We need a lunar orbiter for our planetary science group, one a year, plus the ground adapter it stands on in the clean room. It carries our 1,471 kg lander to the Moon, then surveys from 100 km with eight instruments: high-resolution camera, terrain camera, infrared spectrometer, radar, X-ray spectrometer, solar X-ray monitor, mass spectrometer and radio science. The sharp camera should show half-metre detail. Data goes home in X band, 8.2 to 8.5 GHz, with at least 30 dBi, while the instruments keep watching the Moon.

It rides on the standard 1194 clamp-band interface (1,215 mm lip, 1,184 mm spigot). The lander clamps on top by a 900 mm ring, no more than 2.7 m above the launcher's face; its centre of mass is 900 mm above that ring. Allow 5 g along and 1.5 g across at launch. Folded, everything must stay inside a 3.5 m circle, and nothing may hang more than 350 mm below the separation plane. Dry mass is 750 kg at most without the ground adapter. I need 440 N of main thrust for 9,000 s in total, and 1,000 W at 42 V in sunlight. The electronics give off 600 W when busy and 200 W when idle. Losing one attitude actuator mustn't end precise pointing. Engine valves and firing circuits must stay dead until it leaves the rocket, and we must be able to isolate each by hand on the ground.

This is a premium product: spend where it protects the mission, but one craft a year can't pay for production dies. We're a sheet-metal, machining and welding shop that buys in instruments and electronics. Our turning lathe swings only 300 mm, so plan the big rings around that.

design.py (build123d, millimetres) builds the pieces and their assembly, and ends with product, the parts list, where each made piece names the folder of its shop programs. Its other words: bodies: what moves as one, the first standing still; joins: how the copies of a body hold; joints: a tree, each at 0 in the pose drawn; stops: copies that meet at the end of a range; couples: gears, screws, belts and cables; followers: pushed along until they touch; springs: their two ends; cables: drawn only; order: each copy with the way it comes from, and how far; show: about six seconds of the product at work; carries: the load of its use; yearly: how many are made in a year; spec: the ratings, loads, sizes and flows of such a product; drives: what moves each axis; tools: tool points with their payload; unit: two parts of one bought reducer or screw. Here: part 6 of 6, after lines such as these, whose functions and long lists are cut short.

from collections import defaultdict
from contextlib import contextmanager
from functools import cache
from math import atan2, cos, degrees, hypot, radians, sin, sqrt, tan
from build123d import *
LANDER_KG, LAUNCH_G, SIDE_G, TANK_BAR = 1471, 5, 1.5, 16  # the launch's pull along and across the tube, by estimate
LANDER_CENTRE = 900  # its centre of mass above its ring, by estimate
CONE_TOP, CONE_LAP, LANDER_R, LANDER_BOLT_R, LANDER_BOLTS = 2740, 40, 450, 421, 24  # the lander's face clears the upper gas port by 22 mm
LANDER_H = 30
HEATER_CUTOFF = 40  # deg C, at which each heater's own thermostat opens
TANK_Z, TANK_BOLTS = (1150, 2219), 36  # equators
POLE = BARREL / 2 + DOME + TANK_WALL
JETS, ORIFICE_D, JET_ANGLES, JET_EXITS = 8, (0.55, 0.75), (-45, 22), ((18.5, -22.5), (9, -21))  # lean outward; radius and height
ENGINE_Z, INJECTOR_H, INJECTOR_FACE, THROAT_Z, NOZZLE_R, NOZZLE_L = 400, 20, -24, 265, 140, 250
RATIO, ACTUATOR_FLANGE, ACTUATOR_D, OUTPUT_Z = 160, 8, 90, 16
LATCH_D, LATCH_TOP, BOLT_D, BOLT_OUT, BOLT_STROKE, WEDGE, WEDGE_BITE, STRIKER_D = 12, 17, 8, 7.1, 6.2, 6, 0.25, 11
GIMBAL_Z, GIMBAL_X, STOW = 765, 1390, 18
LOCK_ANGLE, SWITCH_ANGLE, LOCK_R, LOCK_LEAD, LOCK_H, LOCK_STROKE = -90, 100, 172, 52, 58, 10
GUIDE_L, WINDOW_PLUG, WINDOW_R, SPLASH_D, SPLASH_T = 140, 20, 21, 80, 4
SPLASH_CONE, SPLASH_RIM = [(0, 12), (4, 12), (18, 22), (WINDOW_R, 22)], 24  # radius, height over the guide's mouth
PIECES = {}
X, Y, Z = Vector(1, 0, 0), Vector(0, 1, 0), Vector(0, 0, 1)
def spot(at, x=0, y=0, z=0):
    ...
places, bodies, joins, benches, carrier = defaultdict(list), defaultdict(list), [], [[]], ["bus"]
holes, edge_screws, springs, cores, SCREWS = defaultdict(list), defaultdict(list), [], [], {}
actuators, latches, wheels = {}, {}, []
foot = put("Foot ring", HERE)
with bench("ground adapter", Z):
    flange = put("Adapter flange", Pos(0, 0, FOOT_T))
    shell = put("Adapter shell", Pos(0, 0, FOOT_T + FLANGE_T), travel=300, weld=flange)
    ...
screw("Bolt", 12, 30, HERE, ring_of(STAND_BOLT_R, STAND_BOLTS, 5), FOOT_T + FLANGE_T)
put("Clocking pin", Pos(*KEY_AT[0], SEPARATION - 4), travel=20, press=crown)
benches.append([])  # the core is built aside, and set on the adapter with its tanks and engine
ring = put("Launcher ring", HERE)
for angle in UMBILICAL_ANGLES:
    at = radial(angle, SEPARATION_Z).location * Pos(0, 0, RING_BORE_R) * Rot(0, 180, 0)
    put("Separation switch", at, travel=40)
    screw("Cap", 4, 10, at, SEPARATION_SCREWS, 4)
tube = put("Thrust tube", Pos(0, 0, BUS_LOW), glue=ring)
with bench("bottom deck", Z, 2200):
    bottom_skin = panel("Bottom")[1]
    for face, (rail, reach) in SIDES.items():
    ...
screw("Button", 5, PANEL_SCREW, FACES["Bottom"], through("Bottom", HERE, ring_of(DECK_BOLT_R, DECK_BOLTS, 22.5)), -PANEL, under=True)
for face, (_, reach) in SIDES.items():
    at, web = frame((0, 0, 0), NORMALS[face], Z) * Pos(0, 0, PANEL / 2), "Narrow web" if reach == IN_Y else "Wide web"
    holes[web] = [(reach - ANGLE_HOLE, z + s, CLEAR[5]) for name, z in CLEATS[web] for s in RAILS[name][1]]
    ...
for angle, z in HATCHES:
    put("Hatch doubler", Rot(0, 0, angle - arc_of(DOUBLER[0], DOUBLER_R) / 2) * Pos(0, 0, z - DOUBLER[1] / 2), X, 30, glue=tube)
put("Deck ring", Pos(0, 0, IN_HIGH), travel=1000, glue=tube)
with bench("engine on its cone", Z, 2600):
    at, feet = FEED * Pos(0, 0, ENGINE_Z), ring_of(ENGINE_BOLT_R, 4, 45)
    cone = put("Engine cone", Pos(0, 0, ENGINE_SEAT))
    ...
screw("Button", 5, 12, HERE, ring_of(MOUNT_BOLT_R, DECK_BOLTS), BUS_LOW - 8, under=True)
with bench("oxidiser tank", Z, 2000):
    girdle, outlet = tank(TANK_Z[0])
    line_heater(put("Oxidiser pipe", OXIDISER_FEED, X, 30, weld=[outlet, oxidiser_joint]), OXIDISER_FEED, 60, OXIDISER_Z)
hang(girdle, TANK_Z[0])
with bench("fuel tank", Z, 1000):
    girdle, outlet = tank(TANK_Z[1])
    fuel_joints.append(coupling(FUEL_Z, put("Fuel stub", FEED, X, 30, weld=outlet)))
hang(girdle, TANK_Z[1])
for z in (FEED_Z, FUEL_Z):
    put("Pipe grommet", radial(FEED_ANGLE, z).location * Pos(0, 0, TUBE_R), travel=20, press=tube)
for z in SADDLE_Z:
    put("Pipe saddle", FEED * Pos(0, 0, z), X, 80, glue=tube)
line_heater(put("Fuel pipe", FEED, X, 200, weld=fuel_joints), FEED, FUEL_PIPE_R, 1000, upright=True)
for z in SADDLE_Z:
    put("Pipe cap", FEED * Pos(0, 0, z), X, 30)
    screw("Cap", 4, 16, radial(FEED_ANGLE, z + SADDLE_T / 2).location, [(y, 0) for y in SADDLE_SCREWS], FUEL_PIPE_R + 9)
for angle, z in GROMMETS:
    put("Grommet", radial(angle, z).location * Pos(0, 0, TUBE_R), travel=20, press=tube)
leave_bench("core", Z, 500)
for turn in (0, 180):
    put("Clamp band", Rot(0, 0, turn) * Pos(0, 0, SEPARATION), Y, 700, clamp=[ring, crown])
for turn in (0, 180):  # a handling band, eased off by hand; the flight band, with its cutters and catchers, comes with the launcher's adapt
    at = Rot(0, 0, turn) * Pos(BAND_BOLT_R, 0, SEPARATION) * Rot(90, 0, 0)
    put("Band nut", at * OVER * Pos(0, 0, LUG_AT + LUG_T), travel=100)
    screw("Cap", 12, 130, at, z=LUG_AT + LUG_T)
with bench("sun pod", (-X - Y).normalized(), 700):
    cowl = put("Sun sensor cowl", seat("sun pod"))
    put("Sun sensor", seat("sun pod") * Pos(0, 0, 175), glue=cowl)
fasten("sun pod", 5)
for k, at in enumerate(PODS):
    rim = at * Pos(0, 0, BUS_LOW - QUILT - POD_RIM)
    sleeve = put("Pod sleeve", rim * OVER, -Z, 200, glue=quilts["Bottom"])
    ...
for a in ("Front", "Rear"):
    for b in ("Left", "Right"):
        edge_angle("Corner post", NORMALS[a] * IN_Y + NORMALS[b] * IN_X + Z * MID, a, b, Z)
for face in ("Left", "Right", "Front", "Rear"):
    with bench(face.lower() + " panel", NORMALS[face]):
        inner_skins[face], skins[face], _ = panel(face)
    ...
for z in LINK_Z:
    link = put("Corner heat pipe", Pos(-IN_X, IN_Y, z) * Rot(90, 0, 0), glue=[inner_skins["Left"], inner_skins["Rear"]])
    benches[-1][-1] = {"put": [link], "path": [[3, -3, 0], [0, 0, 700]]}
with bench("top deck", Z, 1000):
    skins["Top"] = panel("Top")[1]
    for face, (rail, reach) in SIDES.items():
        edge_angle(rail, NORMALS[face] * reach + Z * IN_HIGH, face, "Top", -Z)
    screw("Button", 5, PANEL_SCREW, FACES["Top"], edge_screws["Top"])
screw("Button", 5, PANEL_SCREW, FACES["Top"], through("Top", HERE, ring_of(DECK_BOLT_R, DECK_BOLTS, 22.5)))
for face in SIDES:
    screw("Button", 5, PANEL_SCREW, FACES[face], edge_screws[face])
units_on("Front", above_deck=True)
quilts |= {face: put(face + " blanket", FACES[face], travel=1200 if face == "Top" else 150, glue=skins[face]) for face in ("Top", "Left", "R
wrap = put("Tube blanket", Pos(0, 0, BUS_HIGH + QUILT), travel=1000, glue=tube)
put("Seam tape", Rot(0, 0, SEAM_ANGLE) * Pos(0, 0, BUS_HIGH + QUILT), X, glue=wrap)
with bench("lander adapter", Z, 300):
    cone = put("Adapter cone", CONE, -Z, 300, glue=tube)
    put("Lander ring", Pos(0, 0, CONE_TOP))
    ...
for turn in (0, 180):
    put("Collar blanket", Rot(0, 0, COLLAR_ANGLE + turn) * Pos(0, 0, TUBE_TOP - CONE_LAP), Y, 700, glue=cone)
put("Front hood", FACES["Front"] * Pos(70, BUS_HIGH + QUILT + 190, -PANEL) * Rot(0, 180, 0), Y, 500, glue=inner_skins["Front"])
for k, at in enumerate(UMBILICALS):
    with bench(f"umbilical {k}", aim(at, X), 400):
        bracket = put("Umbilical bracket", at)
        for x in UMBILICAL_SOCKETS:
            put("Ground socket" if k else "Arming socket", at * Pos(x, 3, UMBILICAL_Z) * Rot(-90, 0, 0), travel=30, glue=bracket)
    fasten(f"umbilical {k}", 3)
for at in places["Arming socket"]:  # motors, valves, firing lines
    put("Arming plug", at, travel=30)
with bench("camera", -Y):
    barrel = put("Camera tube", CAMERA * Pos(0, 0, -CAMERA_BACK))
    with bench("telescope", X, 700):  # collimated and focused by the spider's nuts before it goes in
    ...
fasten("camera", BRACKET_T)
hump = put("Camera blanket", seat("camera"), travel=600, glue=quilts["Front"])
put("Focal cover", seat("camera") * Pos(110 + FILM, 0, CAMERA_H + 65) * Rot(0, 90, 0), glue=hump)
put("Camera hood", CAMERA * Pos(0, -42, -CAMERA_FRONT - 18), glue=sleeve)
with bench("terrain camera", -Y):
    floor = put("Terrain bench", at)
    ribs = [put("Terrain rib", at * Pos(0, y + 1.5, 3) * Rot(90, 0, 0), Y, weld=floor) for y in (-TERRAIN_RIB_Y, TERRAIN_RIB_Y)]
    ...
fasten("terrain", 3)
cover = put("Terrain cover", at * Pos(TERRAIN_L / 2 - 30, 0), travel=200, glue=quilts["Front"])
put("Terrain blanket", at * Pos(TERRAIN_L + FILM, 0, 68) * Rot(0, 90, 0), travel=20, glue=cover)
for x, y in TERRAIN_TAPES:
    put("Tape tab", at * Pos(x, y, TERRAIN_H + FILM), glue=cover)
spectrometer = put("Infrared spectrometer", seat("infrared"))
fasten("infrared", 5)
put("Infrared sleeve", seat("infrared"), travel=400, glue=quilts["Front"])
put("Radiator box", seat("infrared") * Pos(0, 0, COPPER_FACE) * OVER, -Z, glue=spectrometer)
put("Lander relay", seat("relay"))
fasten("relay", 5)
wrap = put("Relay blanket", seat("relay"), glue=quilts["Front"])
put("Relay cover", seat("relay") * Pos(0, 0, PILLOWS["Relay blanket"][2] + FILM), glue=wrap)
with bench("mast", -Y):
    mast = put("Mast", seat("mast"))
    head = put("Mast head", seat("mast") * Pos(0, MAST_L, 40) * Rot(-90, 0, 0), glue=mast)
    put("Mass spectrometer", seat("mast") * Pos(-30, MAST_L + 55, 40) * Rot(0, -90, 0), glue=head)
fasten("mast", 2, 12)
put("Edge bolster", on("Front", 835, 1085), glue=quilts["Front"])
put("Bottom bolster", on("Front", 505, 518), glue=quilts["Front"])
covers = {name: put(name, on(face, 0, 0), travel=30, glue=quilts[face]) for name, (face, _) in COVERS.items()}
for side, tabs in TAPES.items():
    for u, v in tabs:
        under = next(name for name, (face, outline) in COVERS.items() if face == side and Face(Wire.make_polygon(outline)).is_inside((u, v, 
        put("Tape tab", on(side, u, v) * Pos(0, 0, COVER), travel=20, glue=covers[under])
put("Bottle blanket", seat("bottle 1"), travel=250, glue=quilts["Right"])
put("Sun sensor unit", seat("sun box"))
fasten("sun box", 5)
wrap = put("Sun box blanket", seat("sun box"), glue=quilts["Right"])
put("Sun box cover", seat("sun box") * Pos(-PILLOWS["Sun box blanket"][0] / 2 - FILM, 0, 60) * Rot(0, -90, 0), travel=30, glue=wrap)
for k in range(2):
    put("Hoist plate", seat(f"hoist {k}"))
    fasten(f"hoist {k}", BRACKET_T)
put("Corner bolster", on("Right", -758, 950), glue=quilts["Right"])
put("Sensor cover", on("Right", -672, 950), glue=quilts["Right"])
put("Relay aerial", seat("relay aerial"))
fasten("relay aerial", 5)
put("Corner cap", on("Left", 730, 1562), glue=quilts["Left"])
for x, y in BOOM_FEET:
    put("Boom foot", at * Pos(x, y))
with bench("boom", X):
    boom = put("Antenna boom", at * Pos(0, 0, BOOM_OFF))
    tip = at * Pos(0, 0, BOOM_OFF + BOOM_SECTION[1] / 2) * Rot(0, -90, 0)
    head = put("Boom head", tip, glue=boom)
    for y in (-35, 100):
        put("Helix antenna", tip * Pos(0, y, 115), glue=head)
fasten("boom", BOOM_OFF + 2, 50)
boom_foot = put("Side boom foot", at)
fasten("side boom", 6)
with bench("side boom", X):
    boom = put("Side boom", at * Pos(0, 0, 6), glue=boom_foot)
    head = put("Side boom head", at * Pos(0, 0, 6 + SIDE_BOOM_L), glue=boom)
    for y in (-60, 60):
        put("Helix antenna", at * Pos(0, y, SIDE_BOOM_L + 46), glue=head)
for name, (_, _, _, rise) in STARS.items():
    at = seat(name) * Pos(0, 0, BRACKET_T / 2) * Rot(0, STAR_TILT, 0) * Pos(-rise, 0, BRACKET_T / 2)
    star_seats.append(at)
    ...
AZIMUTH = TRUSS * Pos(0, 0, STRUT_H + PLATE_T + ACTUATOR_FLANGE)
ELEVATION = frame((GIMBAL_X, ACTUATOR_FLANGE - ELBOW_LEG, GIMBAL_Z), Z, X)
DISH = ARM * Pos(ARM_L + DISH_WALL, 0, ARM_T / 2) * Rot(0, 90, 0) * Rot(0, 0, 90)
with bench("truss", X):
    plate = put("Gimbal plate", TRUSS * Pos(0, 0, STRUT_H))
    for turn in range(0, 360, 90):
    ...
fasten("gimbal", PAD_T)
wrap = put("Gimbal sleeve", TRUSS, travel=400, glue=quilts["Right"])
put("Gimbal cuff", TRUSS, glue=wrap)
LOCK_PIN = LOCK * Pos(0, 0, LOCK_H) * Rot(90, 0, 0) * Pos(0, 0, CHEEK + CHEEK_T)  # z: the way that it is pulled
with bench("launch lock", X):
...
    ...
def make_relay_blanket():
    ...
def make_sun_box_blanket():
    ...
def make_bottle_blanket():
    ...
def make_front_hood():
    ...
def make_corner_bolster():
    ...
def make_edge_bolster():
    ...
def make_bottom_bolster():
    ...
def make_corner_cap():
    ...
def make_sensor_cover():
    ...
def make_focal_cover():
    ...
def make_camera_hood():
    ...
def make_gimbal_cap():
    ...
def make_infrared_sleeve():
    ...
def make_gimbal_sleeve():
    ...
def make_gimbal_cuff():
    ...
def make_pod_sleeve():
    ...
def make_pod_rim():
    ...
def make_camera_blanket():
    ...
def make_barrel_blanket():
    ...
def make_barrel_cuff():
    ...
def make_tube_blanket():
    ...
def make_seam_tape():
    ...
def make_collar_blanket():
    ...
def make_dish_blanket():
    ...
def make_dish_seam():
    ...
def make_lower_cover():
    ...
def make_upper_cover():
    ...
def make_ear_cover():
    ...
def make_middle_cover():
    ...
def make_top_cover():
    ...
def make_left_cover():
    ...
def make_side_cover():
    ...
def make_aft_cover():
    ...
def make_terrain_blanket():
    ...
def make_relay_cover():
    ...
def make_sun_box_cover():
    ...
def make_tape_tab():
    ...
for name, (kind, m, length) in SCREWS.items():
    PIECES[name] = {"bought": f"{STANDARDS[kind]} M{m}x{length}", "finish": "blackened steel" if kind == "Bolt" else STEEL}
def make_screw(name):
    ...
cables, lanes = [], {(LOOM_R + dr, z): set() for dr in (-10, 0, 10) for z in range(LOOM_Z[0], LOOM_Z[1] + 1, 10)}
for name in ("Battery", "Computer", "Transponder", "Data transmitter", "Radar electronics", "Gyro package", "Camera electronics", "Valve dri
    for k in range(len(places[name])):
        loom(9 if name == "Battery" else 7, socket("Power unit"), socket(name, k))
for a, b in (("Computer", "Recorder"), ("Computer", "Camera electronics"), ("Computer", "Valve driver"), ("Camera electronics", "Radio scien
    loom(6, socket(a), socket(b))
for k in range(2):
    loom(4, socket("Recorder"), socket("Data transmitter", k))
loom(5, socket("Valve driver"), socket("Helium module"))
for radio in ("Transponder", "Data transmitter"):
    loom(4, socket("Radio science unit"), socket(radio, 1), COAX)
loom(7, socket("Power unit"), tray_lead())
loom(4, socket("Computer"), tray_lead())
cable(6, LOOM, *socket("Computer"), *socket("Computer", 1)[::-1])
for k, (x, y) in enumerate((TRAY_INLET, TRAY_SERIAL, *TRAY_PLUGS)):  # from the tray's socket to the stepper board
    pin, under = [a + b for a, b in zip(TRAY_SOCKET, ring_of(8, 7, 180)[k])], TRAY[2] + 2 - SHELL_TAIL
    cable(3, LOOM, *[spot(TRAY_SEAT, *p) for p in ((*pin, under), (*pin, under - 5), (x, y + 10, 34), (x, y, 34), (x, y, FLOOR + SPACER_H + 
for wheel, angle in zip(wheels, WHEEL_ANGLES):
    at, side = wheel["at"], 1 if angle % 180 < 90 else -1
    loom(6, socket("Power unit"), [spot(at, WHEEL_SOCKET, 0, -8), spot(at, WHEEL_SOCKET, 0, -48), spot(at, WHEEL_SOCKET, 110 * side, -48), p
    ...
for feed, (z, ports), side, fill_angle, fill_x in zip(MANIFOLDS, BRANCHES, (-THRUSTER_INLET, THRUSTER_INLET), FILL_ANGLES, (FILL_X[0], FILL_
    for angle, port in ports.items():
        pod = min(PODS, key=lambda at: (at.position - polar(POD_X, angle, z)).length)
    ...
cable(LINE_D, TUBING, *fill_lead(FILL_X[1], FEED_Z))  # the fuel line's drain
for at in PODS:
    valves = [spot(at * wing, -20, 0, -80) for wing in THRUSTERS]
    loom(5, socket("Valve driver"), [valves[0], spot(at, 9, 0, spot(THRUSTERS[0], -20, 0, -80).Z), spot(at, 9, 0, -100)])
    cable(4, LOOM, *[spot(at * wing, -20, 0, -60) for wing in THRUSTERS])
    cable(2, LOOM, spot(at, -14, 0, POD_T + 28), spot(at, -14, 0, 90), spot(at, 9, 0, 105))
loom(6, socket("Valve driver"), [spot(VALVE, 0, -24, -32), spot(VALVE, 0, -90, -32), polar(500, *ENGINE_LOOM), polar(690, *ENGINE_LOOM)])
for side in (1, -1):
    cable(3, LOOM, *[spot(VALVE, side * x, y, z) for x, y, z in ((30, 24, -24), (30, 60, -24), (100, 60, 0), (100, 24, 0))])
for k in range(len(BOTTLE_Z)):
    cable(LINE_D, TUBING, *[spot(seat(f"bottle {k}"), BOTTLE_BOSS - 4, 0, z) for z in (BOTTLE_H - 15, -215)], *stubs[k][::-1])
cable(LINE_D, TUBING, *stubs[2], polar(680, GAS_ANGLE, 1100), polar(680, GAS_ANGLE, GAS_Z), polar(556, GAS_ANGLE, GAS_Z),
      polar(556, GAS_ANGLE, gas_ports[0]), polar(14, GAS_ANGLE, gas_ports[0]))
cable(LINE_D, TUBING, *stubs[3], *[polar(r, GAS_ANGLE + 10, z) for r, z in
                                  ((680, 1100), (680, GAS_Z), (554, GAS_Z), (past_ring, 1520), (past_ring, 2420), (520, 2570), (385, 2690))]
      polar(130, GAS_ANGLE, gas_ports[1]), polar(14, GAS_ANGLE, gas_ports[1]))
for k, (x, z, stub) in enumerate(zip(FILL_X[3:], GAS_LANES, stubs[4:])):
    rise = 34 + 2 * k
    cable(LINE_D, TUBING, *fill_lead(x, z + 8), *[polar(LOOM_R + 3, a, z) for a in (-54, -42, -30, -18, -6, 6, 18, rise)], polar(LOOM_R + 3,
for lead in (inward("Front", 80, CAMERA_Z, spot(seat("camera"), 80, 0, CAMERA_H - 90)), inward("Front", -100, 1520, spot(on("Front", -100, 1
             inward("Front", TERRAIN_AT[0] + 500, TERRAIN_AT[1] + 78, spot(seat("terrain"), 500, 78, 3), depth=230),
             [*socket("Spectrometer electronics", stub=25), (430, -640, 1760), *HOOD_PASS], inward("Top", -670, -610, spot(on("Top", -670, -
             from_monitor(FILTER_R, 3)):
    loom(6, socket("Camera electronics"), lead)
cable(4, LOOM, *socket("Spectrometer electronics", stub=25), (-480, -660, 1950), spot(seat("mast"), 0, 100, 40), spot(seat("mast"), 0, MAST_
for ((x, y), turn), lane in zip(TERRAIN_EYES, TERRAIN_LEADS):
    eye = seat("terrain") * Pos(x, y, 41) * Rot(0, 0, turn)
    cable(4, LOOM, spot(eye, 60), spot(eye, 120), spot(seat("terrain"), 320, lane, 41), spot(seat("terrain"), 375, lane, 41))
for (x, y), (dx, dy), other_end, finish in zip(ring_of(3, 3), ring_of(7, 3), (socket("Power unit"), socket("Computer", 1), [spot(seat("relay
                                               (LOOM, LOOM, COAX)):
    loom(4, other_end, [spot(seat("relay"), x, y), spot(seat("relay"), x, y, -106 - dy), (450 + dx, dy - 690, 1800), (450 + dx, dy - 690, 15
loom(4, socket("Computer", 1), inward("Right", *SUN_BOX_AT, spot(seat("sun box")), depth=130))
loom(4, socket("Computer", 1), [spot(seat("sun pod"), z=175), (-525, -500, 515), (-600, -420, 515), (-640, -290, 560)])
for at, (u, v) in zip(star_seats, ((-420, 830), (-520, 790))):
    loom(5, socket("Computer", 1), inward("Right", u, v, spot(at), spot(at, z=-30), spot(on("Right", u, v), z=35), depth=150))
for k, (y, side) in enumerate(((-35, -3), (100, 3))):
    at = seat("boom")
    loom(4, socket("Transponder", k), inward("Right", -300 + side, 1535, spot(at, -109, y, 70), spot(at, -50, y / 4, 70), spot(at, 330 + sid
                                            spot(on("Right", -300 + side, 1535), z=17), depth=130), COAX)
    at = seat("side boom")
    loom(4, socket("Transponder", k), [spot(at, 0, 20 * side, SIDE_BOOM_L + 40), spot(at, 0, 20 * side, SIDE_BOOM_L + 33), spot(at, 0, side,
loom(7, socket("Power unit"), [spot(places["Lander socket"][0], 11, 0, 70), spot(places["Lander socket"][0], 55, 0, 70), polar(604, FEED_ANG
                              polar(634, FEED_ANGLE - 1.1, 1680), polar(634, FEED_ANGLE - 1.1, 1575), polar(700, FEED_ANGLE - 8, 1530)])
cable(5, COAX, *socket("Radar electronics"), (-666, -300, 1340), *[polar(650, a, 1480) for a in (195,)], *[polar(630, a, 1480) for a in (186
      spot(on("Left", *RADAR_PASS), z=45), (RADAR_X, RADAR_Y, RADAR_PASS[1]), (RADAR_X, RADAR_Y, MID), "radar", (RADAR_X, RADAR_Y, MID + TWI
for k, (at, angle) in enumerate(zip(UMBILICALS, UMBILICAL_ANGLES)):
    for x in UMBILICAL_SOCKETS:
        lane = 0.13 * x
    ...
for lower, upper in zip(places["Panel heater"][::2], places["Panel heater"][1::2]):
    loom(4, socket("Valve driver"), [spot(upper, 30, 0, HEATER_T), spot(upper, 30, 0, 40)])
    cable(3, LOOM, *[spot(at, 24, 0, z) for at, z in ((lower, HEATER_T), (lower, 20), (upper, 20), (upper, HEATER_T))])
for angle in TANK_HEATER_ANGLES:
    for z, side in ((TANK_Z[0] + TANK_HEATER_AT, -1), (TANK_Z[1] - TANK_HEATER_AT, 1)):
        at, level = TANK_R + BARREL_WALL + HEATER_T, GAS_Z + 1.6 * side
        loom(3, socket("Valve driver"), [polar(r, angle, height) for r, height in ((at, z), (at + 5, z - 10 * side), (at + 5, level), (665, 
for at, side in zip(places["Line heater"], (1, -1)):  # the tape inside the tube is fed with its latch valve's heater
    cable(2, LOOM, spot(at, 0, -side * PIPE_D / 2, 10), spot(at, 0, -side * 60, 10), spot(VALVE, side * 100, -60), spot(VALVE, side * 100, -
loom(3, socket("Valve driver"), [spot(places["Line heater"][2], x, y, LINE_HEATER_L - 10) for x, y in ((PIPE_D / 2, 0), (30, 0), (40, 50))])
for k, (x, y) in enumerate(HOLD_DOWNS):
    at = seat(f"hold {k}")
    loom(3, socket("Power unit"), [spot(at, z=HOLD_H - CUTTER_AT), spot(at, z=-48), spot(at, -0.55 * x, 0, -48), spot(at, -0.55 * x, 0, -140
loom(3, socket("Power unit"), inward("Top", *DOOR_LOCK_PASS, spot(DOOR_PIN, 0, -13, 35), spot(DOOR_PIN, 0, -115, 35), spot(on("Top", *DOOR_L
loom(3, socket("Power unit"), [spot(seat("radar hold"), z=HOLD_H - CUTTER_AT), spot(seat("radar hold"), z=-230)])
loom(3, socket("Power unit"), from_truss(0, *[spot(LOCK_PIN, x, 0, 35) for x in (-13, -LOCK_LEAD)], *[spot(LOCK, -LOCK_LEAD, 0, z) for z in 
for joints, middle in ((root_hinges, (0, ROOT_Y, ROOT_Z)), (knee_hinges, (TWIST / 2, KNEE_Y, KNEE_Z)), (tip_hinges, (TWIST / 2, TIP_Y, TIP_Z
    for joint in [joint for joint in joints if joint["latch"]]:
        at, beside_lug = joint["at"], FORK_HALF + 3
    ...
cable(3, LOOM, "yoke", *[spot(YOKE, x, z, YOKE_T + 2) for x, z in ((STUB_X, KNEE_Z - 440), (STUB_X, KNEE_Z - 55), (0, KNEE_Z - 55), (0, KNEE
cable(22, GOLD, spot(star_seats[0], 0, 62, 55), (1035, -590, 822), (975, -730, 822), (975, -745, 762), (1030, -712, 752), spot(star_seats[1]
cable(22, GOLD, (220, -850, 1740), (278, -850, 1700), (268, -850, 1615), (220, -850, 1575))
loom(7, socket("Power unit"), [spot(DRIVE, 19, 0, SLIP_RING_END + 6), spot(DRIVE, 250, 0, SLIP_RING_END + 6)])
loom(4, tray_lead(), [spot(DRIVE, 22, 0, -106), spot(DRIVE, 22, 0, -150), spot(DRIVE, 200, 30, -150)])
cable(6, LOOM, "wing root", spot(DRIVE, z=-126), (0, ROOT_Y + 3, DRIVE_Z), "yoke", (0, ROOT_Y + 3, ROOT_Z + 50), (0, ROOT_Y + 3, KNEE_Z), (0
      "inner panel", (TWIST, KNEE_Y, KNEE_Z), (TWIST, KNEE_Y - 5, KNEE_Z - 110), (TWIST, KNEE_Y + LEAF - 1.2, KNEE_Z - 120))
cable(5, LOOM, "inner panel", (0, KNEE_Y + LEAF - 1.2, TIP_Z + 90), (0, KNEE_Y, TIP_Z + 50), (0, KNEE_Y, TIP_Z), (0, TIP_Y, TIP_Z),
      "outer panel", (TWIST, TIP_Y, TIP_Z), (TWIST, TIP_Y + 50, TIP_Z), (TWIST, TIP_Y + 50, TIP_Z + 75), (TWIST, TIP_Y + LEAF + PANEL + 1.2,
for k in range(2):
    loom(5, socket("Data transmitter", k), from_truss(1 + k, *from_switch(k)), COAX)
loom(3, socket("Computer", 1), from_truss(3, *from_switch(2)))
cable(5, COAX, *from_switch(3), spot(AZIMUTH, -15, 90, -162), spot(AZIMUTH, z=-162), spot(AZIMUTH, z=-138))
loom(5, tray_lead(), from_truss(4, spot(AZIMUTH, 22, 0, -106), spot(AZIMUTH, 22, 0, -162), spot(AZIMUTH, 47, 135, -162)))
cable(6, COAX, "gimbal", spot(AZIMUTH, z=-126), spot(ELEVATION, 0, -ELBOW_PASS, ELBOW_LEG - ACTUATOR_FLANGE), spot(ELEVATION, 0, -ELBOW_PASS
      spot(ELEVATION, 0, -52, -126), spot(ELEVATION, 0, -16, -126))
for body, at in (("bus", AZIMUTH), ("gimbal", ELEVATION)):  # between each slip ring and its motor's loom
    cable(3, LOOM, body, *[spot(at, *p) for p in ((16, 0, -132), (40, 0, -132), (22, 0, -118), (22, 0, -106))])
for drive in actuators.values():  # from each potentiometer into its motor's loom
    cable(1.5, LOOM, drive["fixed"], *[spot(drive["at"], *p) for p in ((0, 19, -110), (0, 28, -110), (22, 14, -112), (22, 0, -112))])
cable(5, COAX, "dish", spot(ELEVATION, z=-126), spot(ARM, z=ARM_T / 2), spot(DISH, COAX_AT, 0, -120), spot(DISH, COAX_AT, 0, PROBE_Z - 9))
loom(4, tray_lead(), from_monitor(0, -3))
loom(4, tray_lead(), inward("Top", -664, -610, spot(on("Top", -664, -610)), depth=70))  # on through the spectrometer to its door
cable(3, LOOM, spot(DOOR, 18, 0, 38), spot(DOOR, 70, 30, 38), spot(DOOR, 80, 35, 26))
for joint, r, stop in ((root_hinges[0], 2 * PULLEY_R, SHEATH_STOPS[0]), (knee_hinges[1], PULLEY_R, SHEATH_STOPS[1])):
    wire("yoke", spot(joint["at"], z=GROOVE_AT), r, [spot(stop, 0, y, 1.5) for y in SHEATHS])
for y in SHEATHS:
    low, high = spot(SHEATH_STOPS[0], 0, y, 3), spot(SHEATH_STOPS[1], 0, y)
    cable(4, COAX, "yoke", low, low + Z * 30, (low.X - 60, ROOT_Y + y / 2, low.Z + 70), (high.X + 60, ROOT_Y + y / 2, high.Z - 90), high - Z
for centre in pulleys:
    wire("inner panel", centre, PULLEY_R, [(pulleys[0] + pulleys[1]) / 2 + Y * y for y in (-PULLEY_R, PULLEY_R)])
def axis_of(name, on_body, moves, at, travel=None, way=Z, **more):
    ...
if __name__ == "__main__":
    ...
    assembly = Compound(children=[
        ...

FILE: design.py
        *[at * make_wheel_shaft() for at in places["Wheel shaft"]],  # Wheel shaft
        *[at * make_wheel_rotor() for at in places["Wheel rotor"]],  # Wheel rotor
        *[at * make_wheel_preload_washer() for at in places["Wheel preload washer"]],  # Wheel preload washer
        *[at * make_wheel_cap() for at in places["Wheel cap"]],  # Wheel cap
        *[at * make_flywheel_spacer() for at in places["Flywheel spacer"]],  # Flywheel spacer
        *[at * make_flywheel() for at in places["Flywheel"]],  # Flywheel
        *[at * make_flywheel_washer() for at in places["Flywheel washer"]],  # Flywheel washer
        *[at * make_screw("Button M5x12") for at in places["Button M5x12"]],  # Button M5x12
        *[at * make_screw("Set screw M4x8") for at in places["Set screw M4x8"]],  # Set screw M4x8
        *[at * make_wheel_vent() for at in places["Wheel vent"]],  # Wheel vent
        *[at * make_wheel_seal() for at in places["Wheel seal"]],  # Wheel seal
        *[at * make_wheel_cover() for at in places["Wheel cover"]],  # Wheel cover
        *[at * make_screw("Cap M4x8") for at in places["Cap M4x8"]],  # Cap M4x8
        *[at * make_screw("Button M5x16") for at in places["Button M5x16"]],  # Button M5x16
        places["Bottom blanket"][0] * make_bottom_blanket(),  # Bottom blanket-1
        *[at * make_fill_valve() for at in places["Fill valve"]],  # Fill valve
        places["Oxidiser fill valve"][0] * make_oxidiser_fill_valve(),  # Oxidiser fill valve-1
        places["Oxidiser vent valve"][0] * make_oxidiser_vent_valve(),  # Oxidiser vent valve-1
        places["Vent valve"][0] * make_vent_valve(),  # Vent valve-1
        places["Helium fill valve"][0] * make_helium_fill_valve(),  # Helium fill valve-1
        places["Fuel vent valve"][0] * make_fuel_vent_valve(),  # Fuel vent valve-1
        *[at * make_narrow_web_skin() for at in places["Narrow web skin"]],  # Narrow web skin
        *[at * make_narrow_web_core() for at in places["Narrow web core"]],  # Narrow web core
        *[at * make_long_cleat() for at in places["Long cleat"]],  # Long cleat
        *[at * make_web_angle() for at in places["Web angle"]],  # Web angle
        *[at * make_wide_web_skin() for at in places["Wide web skin"]],  # Wide web skin
        *[at * make_wide_web_core() for at in places["Wide web core"]],  # Wide web core
        *[at * make_web_cleat() for at in places["Web cleat"]],  # Web cleat
        *[at * make_middle_cleat() for at in places["Middle cleat"]],  # Middle cleat
        *[at * make_hatch_doubler() for at in places["Hatch doubler"]],  # Hatch doubler
        places["Deck ring"][0] * make_deck_ring(),  # Deck ring-1
        places["Engine cone"][0] * make_engine_cone(),  # Engine cone-1
        *[at * make_clinch_nut() for at in places["Clinch nut"]],  # Clinch nut
        *[at * make_engine_stand_off() for at in places["Engine stand-off"]],  # Engine stand-off
        places["Heat shield"][0] * make_heat_shield(),  # Heat shield-1
        places["Injector"][0] * make_injector(),  # Injector-1
        places["Chamber"][0] * make_chamber(),  # Chamber-1
        places["Nozzle"][0] * make_nozzle(),  # Nozzle-1
        *[at * make_screw("Button M5x20") for at in places["Button M5x20"]],  # Button M5x20
        places["Engine valve"][0] * make_engine_valve(),  # Engine valve-1
        *[at * make_latch_valve() for at in places["Latch valve"]],  # Latch valve
        *[at * make_manifold() for at in places["Manifold"]],  # Manifold
        places["Fuel inlet"][0] * make_fuel_inlet(),  # Fuel inlet-1
        *[at * make_pipe_coupling() for at in places["Pipe coupling"]],  # Pipe coupling

        *[at * make_line_heater() for at in places["Line heater"]],  # Line heater
        places["Oxidiser inlet"][0] * make_oxidiser_inlet(),  # Oxidiser inlet-1
        places["Valve seal"][0] * make_valve_seal(),  # Valve seal-1
        places["Plenum seal"][0] * make_plenum_seal(),  # Plenum seal-1
        *[at * make_screw("Cap M4x12") for at in places["Cap M4x12"]],  # Cap M4x12
        *[at * make_tank_barrel() for at in places["Tank barrel"]],  # Tank barrel
        *[at * make_tank_ring() for at in places["Tank ring"]],  # Tank ring
        *[at * make_barrel_vane() for at in places["Barrel vane"]],  # Barrel vane
        *[at * make_tank_dome() for at in places["Tank dome"]],  # Tank dome
        *[at * make_tank_port() for at in places["Tank port"]],  # Tank port
        *[at * make_outlet_trap() for at in places["Outlet trap"]],  # Outlet trap
        *[at * make_tank_vane() for at in places["Tank vane"]],  # Tank vane
        *[at * make_gas_port() for at in places["Gas port"]],  # Gas port
        *[at * make_tank_heater() for at in places["Tank heater"]],  # Tank heater
        places["Oxidiser pipe"][0] * make_oxidiser_pipe(),  # Oxidiser pipe-1
        *[at * make_tank_shim() for at in places["Tank shim"]],  # Tank shim
        places["Fuel stub"][0] * make_fuel_stub(),  # Fuel stub-1
        *[at * make_pipe_grommet() for at in places["Pipe grommet"]],  # Pipe grommet
        *[at * make_pipe_saddle() for at in places["Pipe saddle"]],  # Pipe saddle
        places["Fuel pipe"][0] * make_fuel_pipe(),  # Fuel pipe-1
        *[at * make_pipe_cap() for at in places["Pipe cap"]],  # Pipe cap
        *[at * make_screw("Cap M4x16") for at in places["Cap M4x16"]],  # Cap M4x16
        *[at * make_grommet() for at in places["Grommet"]],  # Grommet
        *[at * make_clamp_band() for at in places["Clamp band"]],  # Clamp band
        *[at * make_band_nut() for at in places["Band nut"]],  # Band nut
        *[at * make_screw("Cap M12x130") for at in places["Cap M12x130"]],  # Cap M12x130
        places["Sun sensor cowl"][0] * make_sun_sensor_cowl(),  # Sun sensor cowl-1
        *[at * make_sun_sensor() for at in places["Sun sensor"]],  # Sun sensor
        *[at * make_pod_sleeve() for at in places["Pod sleeve"]],  # Pod sleeve
        *[at * make_pod_foot() for at in places["Pod foot"]],  # Pod foot
        *[at * make_pod_post() for at in places["Pod post"]],  # Pod post
        *[at * make_pod_bracket() for at in places["Pod bracket"]],  # Pod bracket
        *[at * make_pod_shield() for at in places["Pod shield"]],  # Pod shield
        *[at * make_thruster() for at in places["Thruster"]],  # Thruster
        *[at * make_thruster_cone() for at in places["Thruster cone"]],  # Thruster cone
        *[at * make_screw("Cap M3x16") for at in places["Cap M3x16"]],  # Cap M3x16
        *[at * make_nozzle_cap() for at in places["Nozzle cap"]],  # Nozzle cap
        *[at * make_pod_latch_valve() for at in places["Pod latch valve"]],  # Pod latch valve
        *[at * make_pod_rim() for at in places["Pod rim"]],  # Pod rim
        *[at * make_corner_post() for at in places["Corner post"]],  # Corner post
        *[at * make_left_skin() for at in places["Left skin"]],  # Left skin
        places["Left core"][0] * make_left_core(),  # Left core-1
        *[at * make_long_heat_pipe() for at in places["Long heat pipe"]],  # Long heat pipe
        places["Radar electronics"][0] * make_radar_electronics(),  # Radar electronics-1
        places["Gyro package"][0] * make_gyro_package(),  # Gyro package-1
        places["Camera electronics"][0] * make_camera_electronics(),  # Camera electronics-1
        places["Radio science unit"][0] * make_radio_science_unit(),  # Radio science unit-1
        *[at * make_right_skin() for at in places["Right skin"]],  # Right skin
        places["Right core"][0] * make_right_core(),  # Right core-1
        *[at * make_short_heat_pipe() for at in places["Short heat pipe"]],  # Short heat pipe
        places["Helium module"][0] * make_helium_module(),  # Helium module-1
        places["Valve driver"][0] * make_valve_driver(),  # Valve driver-1
        places["Driver tray"][0] * make_driver_tray(),  # Driver tray-1
        places["Stepper board"][0] * make_stepper_board(),  # Stepper board-1
        places["Driver lid"][0] * make_driver_lid(),  # Driver lid-1
        places["Driver socket"][0] * make_driver_socket(),  # Driver socket-1
        *[at * make_helium_bottle() for at in places["Helium bottle"]],  # Helium bottle
        *[at * make_bottle_bracket() for at in places["Bottle bracket"]],  # Bottle bracket
        *[at * make_bottle_nut() for at in places["Bottle nut"]],  # Bottle nut
        *[at * make_bottle_bush() for at in places["Bottle bush"]],  # Bottle bush
        *[at * make_front_skin() for at in places["Front skin"]],  # Front skin
        places["Front core"][0] * make_front_core(),  # Front core-1
        *[at * make_battery() for at in places["Battery"]],  # Battery
        *[at * make_computer() for at in places["Computer"]],  # Computer
        places["Recorder"][0] * make_recorder(),  # Recorder-1
        *[at * make_panel_heater() for at in places["Panel heater"]],  # Panel heater
        *[at * make_rear_skin() for at in places["Rear skin"]],  # Rear skin
        places["Rear core"][0] * make_rear_core(),  # Rear core-1
        *[at * make_cross_heat_pipe() for at in places["Cross heat pipe"]],  # Cross heat pipe
        *[at * make_heat_pipe() for at in places["Heat pipe"]],  # Heat pipe
        places["Drive ring"][0] * make_drive_ring(),  # Drive ring-1
        places["Power unit"][0] * make_power_unit(),  # Power unit-1
        *[at * make_transponder() for at in places["Transponder"]],  # Transponder
        *[at * make_data_transmitter() for at in places["Data transmitter"]],  # Data transmitter
        *[at * make_corner_heat_pipe() for at in places["Corner heat pipe"]],  # Corner heat pipe
        *[at * make_top_skin() for at in places["Top skin"]],  # Top skin
        places["Top core"][0] * make_top_core(),  # Top core-1
        places["Spectrometer electronics"][0] * make_spectrometer_electronics(),  # Spectrometer electronics-1
        places["Top blanket"][0] * make_top_blanket(),  # Top blanket-1
        places["Left blanket"][0] * make_left_blanket(),  # Left blanket-1
        places["Right blanket"][0] * make_right_blanket(),  # Right blanket-1
        places["Front blanket"][0] * make_front_blanket(),  # Front blanket-1
        places["Rear blanket"][0] * make_rear_blanket(),  # Rear blanket-1
        places["Tube blanket"][0] * make_tube_blanket(),  # Tube blanket-1
        places["Seam tape"][0] * make_seam_tape(),  # Seam tape-1
        places["Adapter cone"][0] * make_adapter_cone(),  # Adapter cone-1
        places["Lander ring"][0] * make_lander_ring(),  # Lander ring-1
        places["Backing ring"][0] * make_backing_ring(),  # Backing ring-1
        *[at * make_screw("Button M8x20") for at in places["Button M8x20"]],  # Button M8x20
        places["Socket bracket"][0] * make_socket_bracket(),  # Socket bracket-1
        *[at * make_screw("Button M5x8") for at in places["Button M5x8"]],  # Button M5x8
        places["Lander socket"][0] * make_lander_socket(),  # Lander socket-1
        *[at * make_collar_blanket() for at in places["Collar blanket"]],  # Collar blanket
        places["Front hood"][0] * make_front_hood(),  # Front hood-1
        *[at * make_umbilical_bracket() for at in places["Umbilical bracket"]],  # Umbilical bracket
        *[at * make_arming_socket() for at in places["Arming socket"]],  # Arming socket
        *[at * make_ground_socket() for at in places["Ground socket"]],  # Ground socket
        *[at * make_arming_plug() for at in places["Arming plug"]],  # Arming plug
        places["Camera tube"][0] * make_camera_tube(),  # Camera tube-1
        places["Mirror cell"][0] * make_mirror_cell(),  # Mirror cell-1
        places["Focal plane"][0] * make_focal_plane(),  # Focal plane-1
        places["Baffle foot"][0] * make_baffle_foot(),  # Baffle foot-1
        *[at * make_mirror_flexure() for at in places["Mirror flexure"]],  # Mirror flexure
        places["Primary mirror"][0] * make_primary_mirror(),  # Primary mirror-1
        places["Primary baffle"][0] * make_primary_baffle(),  # Primary baffle-1
        *[at * make_metering_rod() for at in places["Metering rod"]],  # Metering rod
        *[at * make_nut() for at in places["Nut"]],  # Nut
        places["Mirror spider"][0] * make_mirror_spider(),  # Mirror spider-1
        places["Secondary shade"][0] * make_secondary_shade(),  # Secondary shade-1
        *[at * make_screw("Cap M4x14") for at in places["Cap M4x14"]],  # Cap M4x14
        places["Secondary mirror"][0] * make_secondary_mirror(),  # Secondary mirror-1
        *[at * make_camera_frame() for at in places["Camera frame"]],  # Camera frame
        *[at * make_frame_shim() for at in places["Frame shim"]],  # Frame shim
        *[at * make_guide_pin() for at in places["Guide pin"]],  # Guide pin
        places["Barrel blanket"][0] * make_barrel_blanket(),  # Barrel blanket-1
        *[at * make_barrel_cuff() for at in places["Barrel cuff"]],  # Barrel cuff
        places["Camera blanket"][0] * make_camera_blanket(),  # Camera blanket-1
        places["Focal cover"][0] * make_focal_cover(),  # Focal cover-1
        places["Camera hood"][0] * make_camera_hood(),  # Camera hood-1
        places["Terrain bench"][0] * make_terrain_bench(),  # Terrain bench-1
        *[at * make_terrain_rib() for at in places["Terrain rib"]],  # Terrain rib
        *[at * make_terrain_cross_rib() for at in places["Terrain cross rib"]],  # Terrain cross rib
        *[at * make_terrain_optics() for at in places["Terrain optics"]],  # Terrain optics
        *[at * make_screw("Button M5x10") for at in places["Button M5x10"]],  # Button M5x10
        places["Terrain electronics"][0] * make_terrain_electronics(),  # Terrain electronics-1
        places["Terrain cover"][0] * make_terrain_cover(),  # Terrain cover-1
        places["Terrain blanket"][0] * make_terrain_blanket(),  # Terrain blanket-1
        *[at * make_tape_tab() for at in places["Tape tab"]],  # Tape tab
        places["Infrared spectrometer"][0] * make_infrared_spectrometer(),  # Infrared spectrometer-1
        places["Infrared sleeve"][0] * make_infrared_sleeve(),  # Infrared sleeve-1
        places["Radiator box"][0] * make_radiator_box(),  # Radiator box-1
        places["Lander relay"][0] * make_lander_relay(),  # Lander relay-1
        places["Relay blanket"][0] * make_relay_blanket(),  # Relay blanket-1
        places["Relay cover"][0] * make_relay_cover(),  # Relay cover-1
        places["Mast"][0] * make_mast(),  # Mast-1
        places["Mast head"][0] * make_mast_head(),  # Mast head-1
        places["Mass spectrometer"][0] * make_mass_spectrometer(),  # Mass spectrometer-1
        places["Edge bolster"][0] * make_edge_bolster(),  # Edge bolster-1
        places["Bottom bolster"][0] * make_bottom_bolster(),  # Bottom bolster-1
        places["Lower cover"][0] * make_lower_cover(),  # Lower cover-1
        places["Upper cover"][0] * make_upper_cover(),  # Upper cover-1
        places["Ear cover"][0] * make_ear_cover(),  # Ear cover-1
        places["Middle cover"][0] * make_middle_cover(),  # Middle cover-1
        places["Top cover"][0] * make_top_cover(),  # Top cover-1
        places["Left cover"][0] * make_left_cover(),  # Left cover-1
        places["Side cover"][0] * make_side_cover(),  # Side cover-1
        places["Aft cover"][0] * make_aft_cover(),  # Aft cover-1
        places["Bottle blanket"][0] * make_bottle_blanket(),  # Bottle blanket-1
        places["Sun sensor unit"][0] * make_sun_sensor_unit(),  # Sun sensor unit-1
        places["Sun box blanket"][0] * make_sun_box_blanket(),  # Sun box blanket-1
        places["Sun box cover"][0] * make_sun_box_cover(),  # Sun box cover-1
        *[at * make_hoist_plate() for at in places["Hoist plate"]],  # Hoist plate
        places["Corner bolster"][0] * make_corner_bolster(),  # Corner bolster-1
        places["Sensor cover"][0] * make_sensor_cover(),  # Sensor cover-1
        places["Relay aerial"][0] * make_relay_aerial(),  # Relay aerial-1
        places["Corner cap"][0] * make_corner_cap(),  # Corner cap-1
        *[at * make_boom_foot() for at in places["Boom foot"]],  # Boom foot
        places["Antenna boom"][0] * make_antenna_boom(),  # Antenna boom-1
        places["Boom head"][0] * make_boom_head(),  # Boom head-1
        *[at * make_helix_antenna() for at in places["Helix antenna"]],  # Helix antenna
        *[at * make_screw("Button M5x50") for at in places["Button M5x50"]],  # Button M5x50
        places["Side boom foot"][0] * make_side_boom_foot(),  # Side boom foot-1
        places["Side boom"][0] * make_side_boom(),  # Side boom-1
        places["Side boom head"][0] * make_side_boom_head(),  # Side boom head-1
        places["Upper star bracket"][0] * make_upper_star_bracket(),  # Upper star bracket-1
        *[at * make_star_sensor() for at in places["Star sensor"]],  # Star sensor
        *[at * make_star_hood() for at in places["Star hood"]],  # Star hood
        *[at * make_screw("Cap M3x8") for at in places["Cap M3x8"]],  # Cap M3x8
        *[at * make_star_cap() for at in places["Star cap"]],  # Star cap
        places["Lower star bracket"][0] * make_lower_star_bracket(),  # Lower star bracket-1
        places["Gimbal plate"][0] * make_gimbal_plate(),  # Gimbal plate-1
        *[at * make_gimbal_strut() for at in places["Gimbal strut"]],  # Gimbal strut
        *[at * make_strut_pad() for at in places["Strut pad"]],  # Strut pad
        places["Gimbal sleeve"][0] * make_gimbal_sleeve(),  # Gimbal sleeve-1
        places["Gimbal cuff"][0] * make_gimbal_cuff(),  # Gimbal cuff-1
        *[at * make_lock_cheek() for at in places["Lock cheek"]],  # Lock cheek
        *[at * make_pin_puller() for at in places["Pin puller"]],  # Pin puller
        *[at * make_lock_pin() for at in places["Lock pin"]],  # Lock pin
        *[at * make_screw("Button M5x14") for at in places["Button M5x14"]],  # Button M5x14
        places["Antenna switch"][0] * make_antenna_switch(),  # Antenna switch-1
        *[at * make_actuator_housing() for at in places["Actuator housing"]],  # Actuator housing
        *[at * make_output_bearing_outer() for at in places["Output bearing outer"]],  # Output bearing outer
        *[at * make_output_bearing_inner() for at in places["Output bearing inner"]],  # Output bearing inner
        *[at * make_bearing_retainer() for at in places["Bearing retainer"]],  # Bearing retainer
        *[at * make_screw("Cap M3x10") for at in places["Cap M3x10"]],  # Cap M3x10
        *[at * make_output_shaft() for at in places["Output shaft"]],  # Output shaft
        *[at * make_flexspline() for at in places["Flexspline"]],  # Flexspline
        *[at * make_circular_spline() for at in places["Circular spline"]],  # Circular spline
        *[at * make_motor_housing() for at in places["Motor housing"]],  # Motor housing
        *[at * make_rotor_bearing_outer() for at in places["Rotor bearing outer"]],  # Rotor bearing outer
        *[at * make_rotor_bearing_inner() for at in places["Rotor bearing inner"]],  # Rotor bearing inner
        *[at * make_stepper_stator() for at in places["Stepper stator"]],  # Stepper stator
        *[at * make_rotor_shaft() for at in places["Rotor shaft"]],  # Rotor shaft
        *[at * make_stepper_rotor() for at in places["Stepper rotor"]],  # Stepper rotor
        *[at * make_wave_generator() for at in places["Wave generator"]],  # Wave generator
        *[at * make_rotor_preload_washer() for at in places["Rotor preload washer"]],  # Rotor preload washer
        *[at * make_motor_cap() for at in places["Motor cap"]],  # Motor cap
        *[at * make_screw("Cap M3x65") for at in places["Cap M3x65"]],  # Cap M3x65
        *[at * make_cable_tube() for at in places["Cable tube"]],  # Cable tube
        *[at * make_potentiometer() for at in places["Potentiometer"]],  # Potentiometer
        *[at * make_potentiometer_wiper() for at in places["Potentiometer wiper"]],  # Potentiometer wiper
        *[at * make_rotary_joint() for at in places["Rotary joint"]],  # Rotary joint
        *[at * make_rotary_joint_rotor() for at in places["Rotary joint rotor"]],  # Rotary joint rotor
        places["Gimbal elbow"][0] * make_gimbal_elbow(),  # Gimbal elbow-1
        places["Gimbal cap"][0] * make_gimbal_cap(),  # Gimbal cap-1
        places["Dish arm"][0] * make_dish_arm(),  # Dish arm-1
        places["Reflector"][0] * make_reflector(),  # Reflector-1
        places["Dish blanket"][0] * make_dish_blanket(),  # Dish blanket-1
        *[at * make_dish_seam() for at in places["Dish seam"]],  # Dish seam
        places["Feed horn"][0] * make_feed_horn(),  # Feed horn-1
        places["Feed probe"][0] * make_feed_probe(),  # Feed probe-1
        places["Polariser"][0] * make_polariser(),  # Polariser-1
        places["Feed window"][0] * make_feed_window(),  # Feed window-1
        places["Splash plate"][0] * make_splash_plate(),  # Splash plate-1
        places["Lock pad"][0] * make_lock_pad(),  # Lock pad-1
        places["X-ray spectrometer"][0] * make_x_ray_spectrometer(),  # X-ray spectrometer-1
        *[at * make_gearmotor() for at in places["Gearmotor"]],  # Gearmotor
        *[at * make_gearmotor_output() for at in places["Gearmotor output"]],  # Gearmotor output
        places["Detector door"][0] * make_detector_door(),  # Detector door-1
        *[at * make_screw("Cap M3x6") for at in places["Cap M3x6"]],  # Cap M3x6
        places["Door lock plate"][0] * make_door_lock_plate(),  # Door lock plate-1
        places["Monitor bracket"][0] * make_monitor_bracket(),  # Monitor bracket-1
        places["X-ray monitor"][0] * make_x_ray_monitor(),  # X-ray monitor-1
        places["Filter wheel"][0] * make_filter_wheel(),  # Filter wheel-1
        places["Beryllium filter"][0] * make_beryllium_filter(),  # Beryllium filter-1
        places["Calibration source"][0] * make_calibration_source(),  # Calibration source-1
        *[at * make_hold_down_post() for at in places["Hold-down post"]],  # Hold-down post
        *[at * make_kick_off_spring() for at in places["Kick-off spring"]],  # Kick-off spring
        places["Radar cutter"][0] * make_radar_cutter(),  # Radar cutter-1
        places["Radar rod"][0] * make_radar_rod(),  # Radar rod-1
        *[at * make_radar_post() for at in places["Radar post"]],  # Radar post
        *[at * make_hinge_fork() for at in places["Hinge fork"]],  # Hinge fork
        *[at * make_floating_tongue() for at in places["Floating tongue"]],  # Floating tongue
        *[at * make_hinge_bush() for at in places["Hinge bush"]],  # Hinge bush
        *[at * make_hinge_spring() for at in places["Hinge spring"]],  # Hinge spring
        *[at * make_hinge_pin() for at in places["Hinge pin"]],  # Hinge pin
        *[at * make_screw("Set screw M4x6") for at in places["Set screw M4x6"]],  # Set screw M4x6
        *[at * make_hinge_tongue() for at in places["Hinge tongue"]],  # Hinge tongue
        *[at * make_latch_bush() for at in places["Latch bush"]],  # Latch bush
        *[at * make_thrust_washer() for at in places["Thrust washer"]],  # Thrust washer
        *[at * make_hinge_latch() for at in places["Hinge latch"]],  # Hinge latch
        *[at * make_latch_bolt() for at in places["Latch bolt"]],  # Latch bolt
        *[at * make_damper_rotor() for at in places["Damper rotor"]],  # Damper rotor
        *[at * make_damper() for at in places["Damper"]],  # Damper
        *[at * make_screw("Cap M4x40") for at in places["Cap M4x40"]],  # Cap M4x40
        *[at * make_cross_pin() for at in places["Cross pin"]],  # Cross pin
        *[at * make_radar_skin() for at in places["Radar skin"]],  # Radar skin
        places["Radar core"][0] * make_radar_core(),  # Radar core-1
        places["Patch array"][0] * make_patch_array(),  # Patch array-1
        *[at * make_rod_bush() for at in places["Rod bush"]],  # Rod bush
        places["Slip ring"][0] * make_slip_ring(),  # Slip ring-1
        places["Slip ring rotor"][0] * make_slip_ring_rotor(),  # Slip ring rotor-1
        *[at * make_rod_cutter() for at in places["Rod cutter"]],  # Rod cutter
        *[at * make_hold_down_rod() for at in places["Hold-down rod"]],  # Hold-down rod
        places["Yoke heel"][0] * make_yoke_heel(),  # Yoke heel-1
        *[at * make_yoke_arm() for at in places["Yoke arm"]],  # Yoke arm
        places["Yoke bar"][0] * make_yoke_bar(),  # Yoke bar-1
        places["Yoke stub"][0] * make_yoke_stub(),  # Yoke stub-1
        *[at * make_sheath_stop() for at in places["Sheath stop"]],  # Sheath stop
        *[at * make_root_fork() for at in places["Root fork"]],  # Root fork
        *[at * make_stop_pin() for at in places["Stop pin"]],  # Stop pin
        places["Root pulley"][0] * make_root_pulley(),  # Root pulley-1
        *[at * make_pulley() for at in places["Pulley"]],  # Pulley
        *[at * make_sleeve() for at in places["Sleeve"]],  # Sleeve
        places["Root plate"][0] * make_root_plate(),  # Root plate-1
        *[at * make_inner_skin() for at in places["Inner skin"]],  # Inner skin
        places["Inner core"][0] * make_inner_core(),  # Inner core-1
        *[at * make_solar_cells() for at in places["Solar cells"]],  # Solar cells
        *[at * make_panel_spacer() for at in places["Panel spacer"]],  # Panel spacer
        *[at * make_outer_skin() for at in places["Outer skin"]],  # Outer skin
        places["Outer core"][0] * make_outer_core(),  # Outer core-1
        places["Gallery ring"][0] * make_gallery_ring(),  # Gallery ring-1
        *[at * make_tank_blanket() for at in places["Tank blanket"]],  # Tank blanket
        *[at * make_gap_pad() for at in places["Gap pad"]],  # Gap pad
        *[at * make_yoke_plug() for at in places["Yoke plug"]],  # Yoke plug
        *[at * make_hinge_block() for at in places["Hinge block"]],  # Hinge block
        *[at * make_rod_catcher() for at in places["Rod catcher"]],  # Rod catcher
    ])

product = {
    "name": "Lunar orbiter on its ground adapter",
    "yearly": 1,

    "pieces": PIECES,
    "bodies": dict(bodies),
    "joins": joins,
    # The hinges open once the tie rods are cut; on the ground the wing and the radar antenna hang from a rig while they do
    "joints": [
        axis_of("wing drive", "bus", "wing root", DRIVE, [-180, 180], after={"root hinge": 90}),
        axis_of("root hinge", "wing root", "yoke", root_hinges[0]["at"], [0, 90]),
        axis_of("knee hinge", "yoke", "inner panel", knee_hinges[0]["at"], [0, 180]),
        axis_of("tip hinge", "inner panel", "outer panel", tip_hinges[0]["at"], [0, 180]),
        axis_of("dish azimuth", "bus", "gimbal", AZIMUTH, [-180, 180], after={"launch lock": LOCK_STROKE, "dish elevation": 90 + STOW}),
        axis_of("dish elevation", "gimbal", "dish", ELEVATION, [0, 180], -Z, after={"launch lock": LOCK_STROKE}),
        axis_of("launch lock", "bus", "lock pin", LOCK_PIN, [0, LOCK_STROKE], type="slide", holds_by=lock),
        axis_of("radar hinge", "bus", "radar", radar_hinges[0]["at"], [0, 180]),
        *[axis_of(name, latch["on"], name, latch["at"], [0, BOLT_STROKE], type="slide") for name, latch in latches.items()],
        axis_of("door lock", "bus", "door pin", DOOR_PIN, [0, LOCK_STROKE], type="slide", holds_by=door_lock),
        axis_of("door", "bus", "door", DOOR, [0, 110], after={"door lock": LOCK_STROKE}),
        axis_of("filter wheel", "bus", "filter wheel", MONITOR, [-120, 120]),
        *[axis_of(f"wheel {k}", "bus", f"wheel {k}", wheel["at"]) for k, wheel in enumerate(wheels, 1)],
        *[axis_of(name + " rotor", drive["fixed"], name + " rotor", drive["at"], way=-Z if name == "dish elevation" else Z) for name, drive in actuators.items()],
    ],
    "stops": [{"joint": name, "at": angle, "between": line[0]["stop"]} for name, angle, line in
              (("root hinge", 90, root_hinges), ("knee hinge", 180, knee_hinges), ("tip hinge", 180, tip_hinges), ("radar hinge", 180, radar_hinges))],
    "followers": [{"joint": name, "between": [latch["bolt"], *latch["rides"]], "toward": -1} for name, latch in latches.items()],
    "couples": [
        {"follows": "knee hinge", "drive": "root hinge", "ratio": 2, "cable": True},
        {"follows": "tip hinge", "drive": "knee hinge", "ratio": 1, "cable": True},
        *[{"follows": name + " rotor", "drive": name, "ratio": -RATIO, "between": drive["gear"], "unit": True} for name, drive in actuators.items()],
    ],
    "drives": [
        *[{"joint": name, "by": drive["motor"], "rated": 15, "peak": 18, "speed": 0.5 if name == "wing drive" else 1, "brake": False} for name, drive in actuators.items()],
        *[{"joint": f"wheel {k}", "by": wheel["motor"], "rated": 0.1, "peak": 0.12, "speed": 30000, "brake": False} for k, wheel in enumerate(wheels, 1)],
        *[{"joint": name, "by": [f"Gearmotor-{k}", f"Gearmotor output-{k}"], "rated": 0.5, "peak": 1, "speed": speed, "brake": False}
          for k, (name, speed) in enumerate((("door", 5), ("filter wheel", 30)), 1)],
    ],
    "tools": [{"on": "Splash plate-1", "at": list(spot(DISH, z=GUIDE_L + SPLASH_RIM + SPLASH_T)), "payload_kg": 0}, {"on": "Lander ring-1", "at": [0, 0, CONE_TOP + LANDER_H], "payload_kg": LANDER_KG}],
    "springs": springs,
    "cables": cables,
    "order": benches[0],
    "carries": [{"on": ["Lander ring-1"], "newtons": round(9.81 * LANDER_KG)}],
    "show": [
        {"move": {"root hinge": 90, "launch lock": LOCK_STROKE, "door lock": LOCK_STROKE}, "seconds": 2},
        {"move": {"radar hinge": 180, "dish elevation": 90 + STOW, "door": 110}, "seconds": 1.5},
        {"move": {"wing drive": 100, "dish azimuth": 60, "dish elevation": 150, "filter wheel": 120, **{f"wheel {k}": 720 for k in range(1, 5)}}, "seconds": 1.5},
        {"move": {"wing drive": -90, "dish azimuth": -60, "dish elevation": 70, "filter wheel": -120, **{f"wheel {k}": 1440 for k in range(1, 5)}}, "seconds": 2},
    ],
    "spec": {"grams": 690000 + 70000, "volts": 42, "watts": 1000,  # dry mass, and the ground adapter's by estimate
             "hot": {f"{name} heater-{k}": HEATER_CUTOFF for name in ("Panel", "Tank", "Line") for k in range(1, len(places[name + " heater"]) + 1)},
             "loads": [{"on": "Lander ring-1", "newtons": round(9.81 * LANDER_KG * g), "way": way, "at": [0, 0, CONE_TOP + LANDER_H + LANDER_CENTRE]}
                       for g, way in ((LAUNCH_G, [0, 0, -1]), (SIDE_G, [1, 0, 0]))]
             + [{"in": f"Tank barrel-{k}", "bar": TANK_BAR} for k in (1, 2)],
             "flows": [{"of": liquid, "bar": TANK_BAR, "in": [0, 0, z - POLE - 8], "out": [0, 0, THROAT_Z], "bore": bore}
                       for liquid, z, bore in zip(("monomethylhydrazine", "nitrogen oxides"), TANK_Z[::-1], ORIFICE_D)]},
}
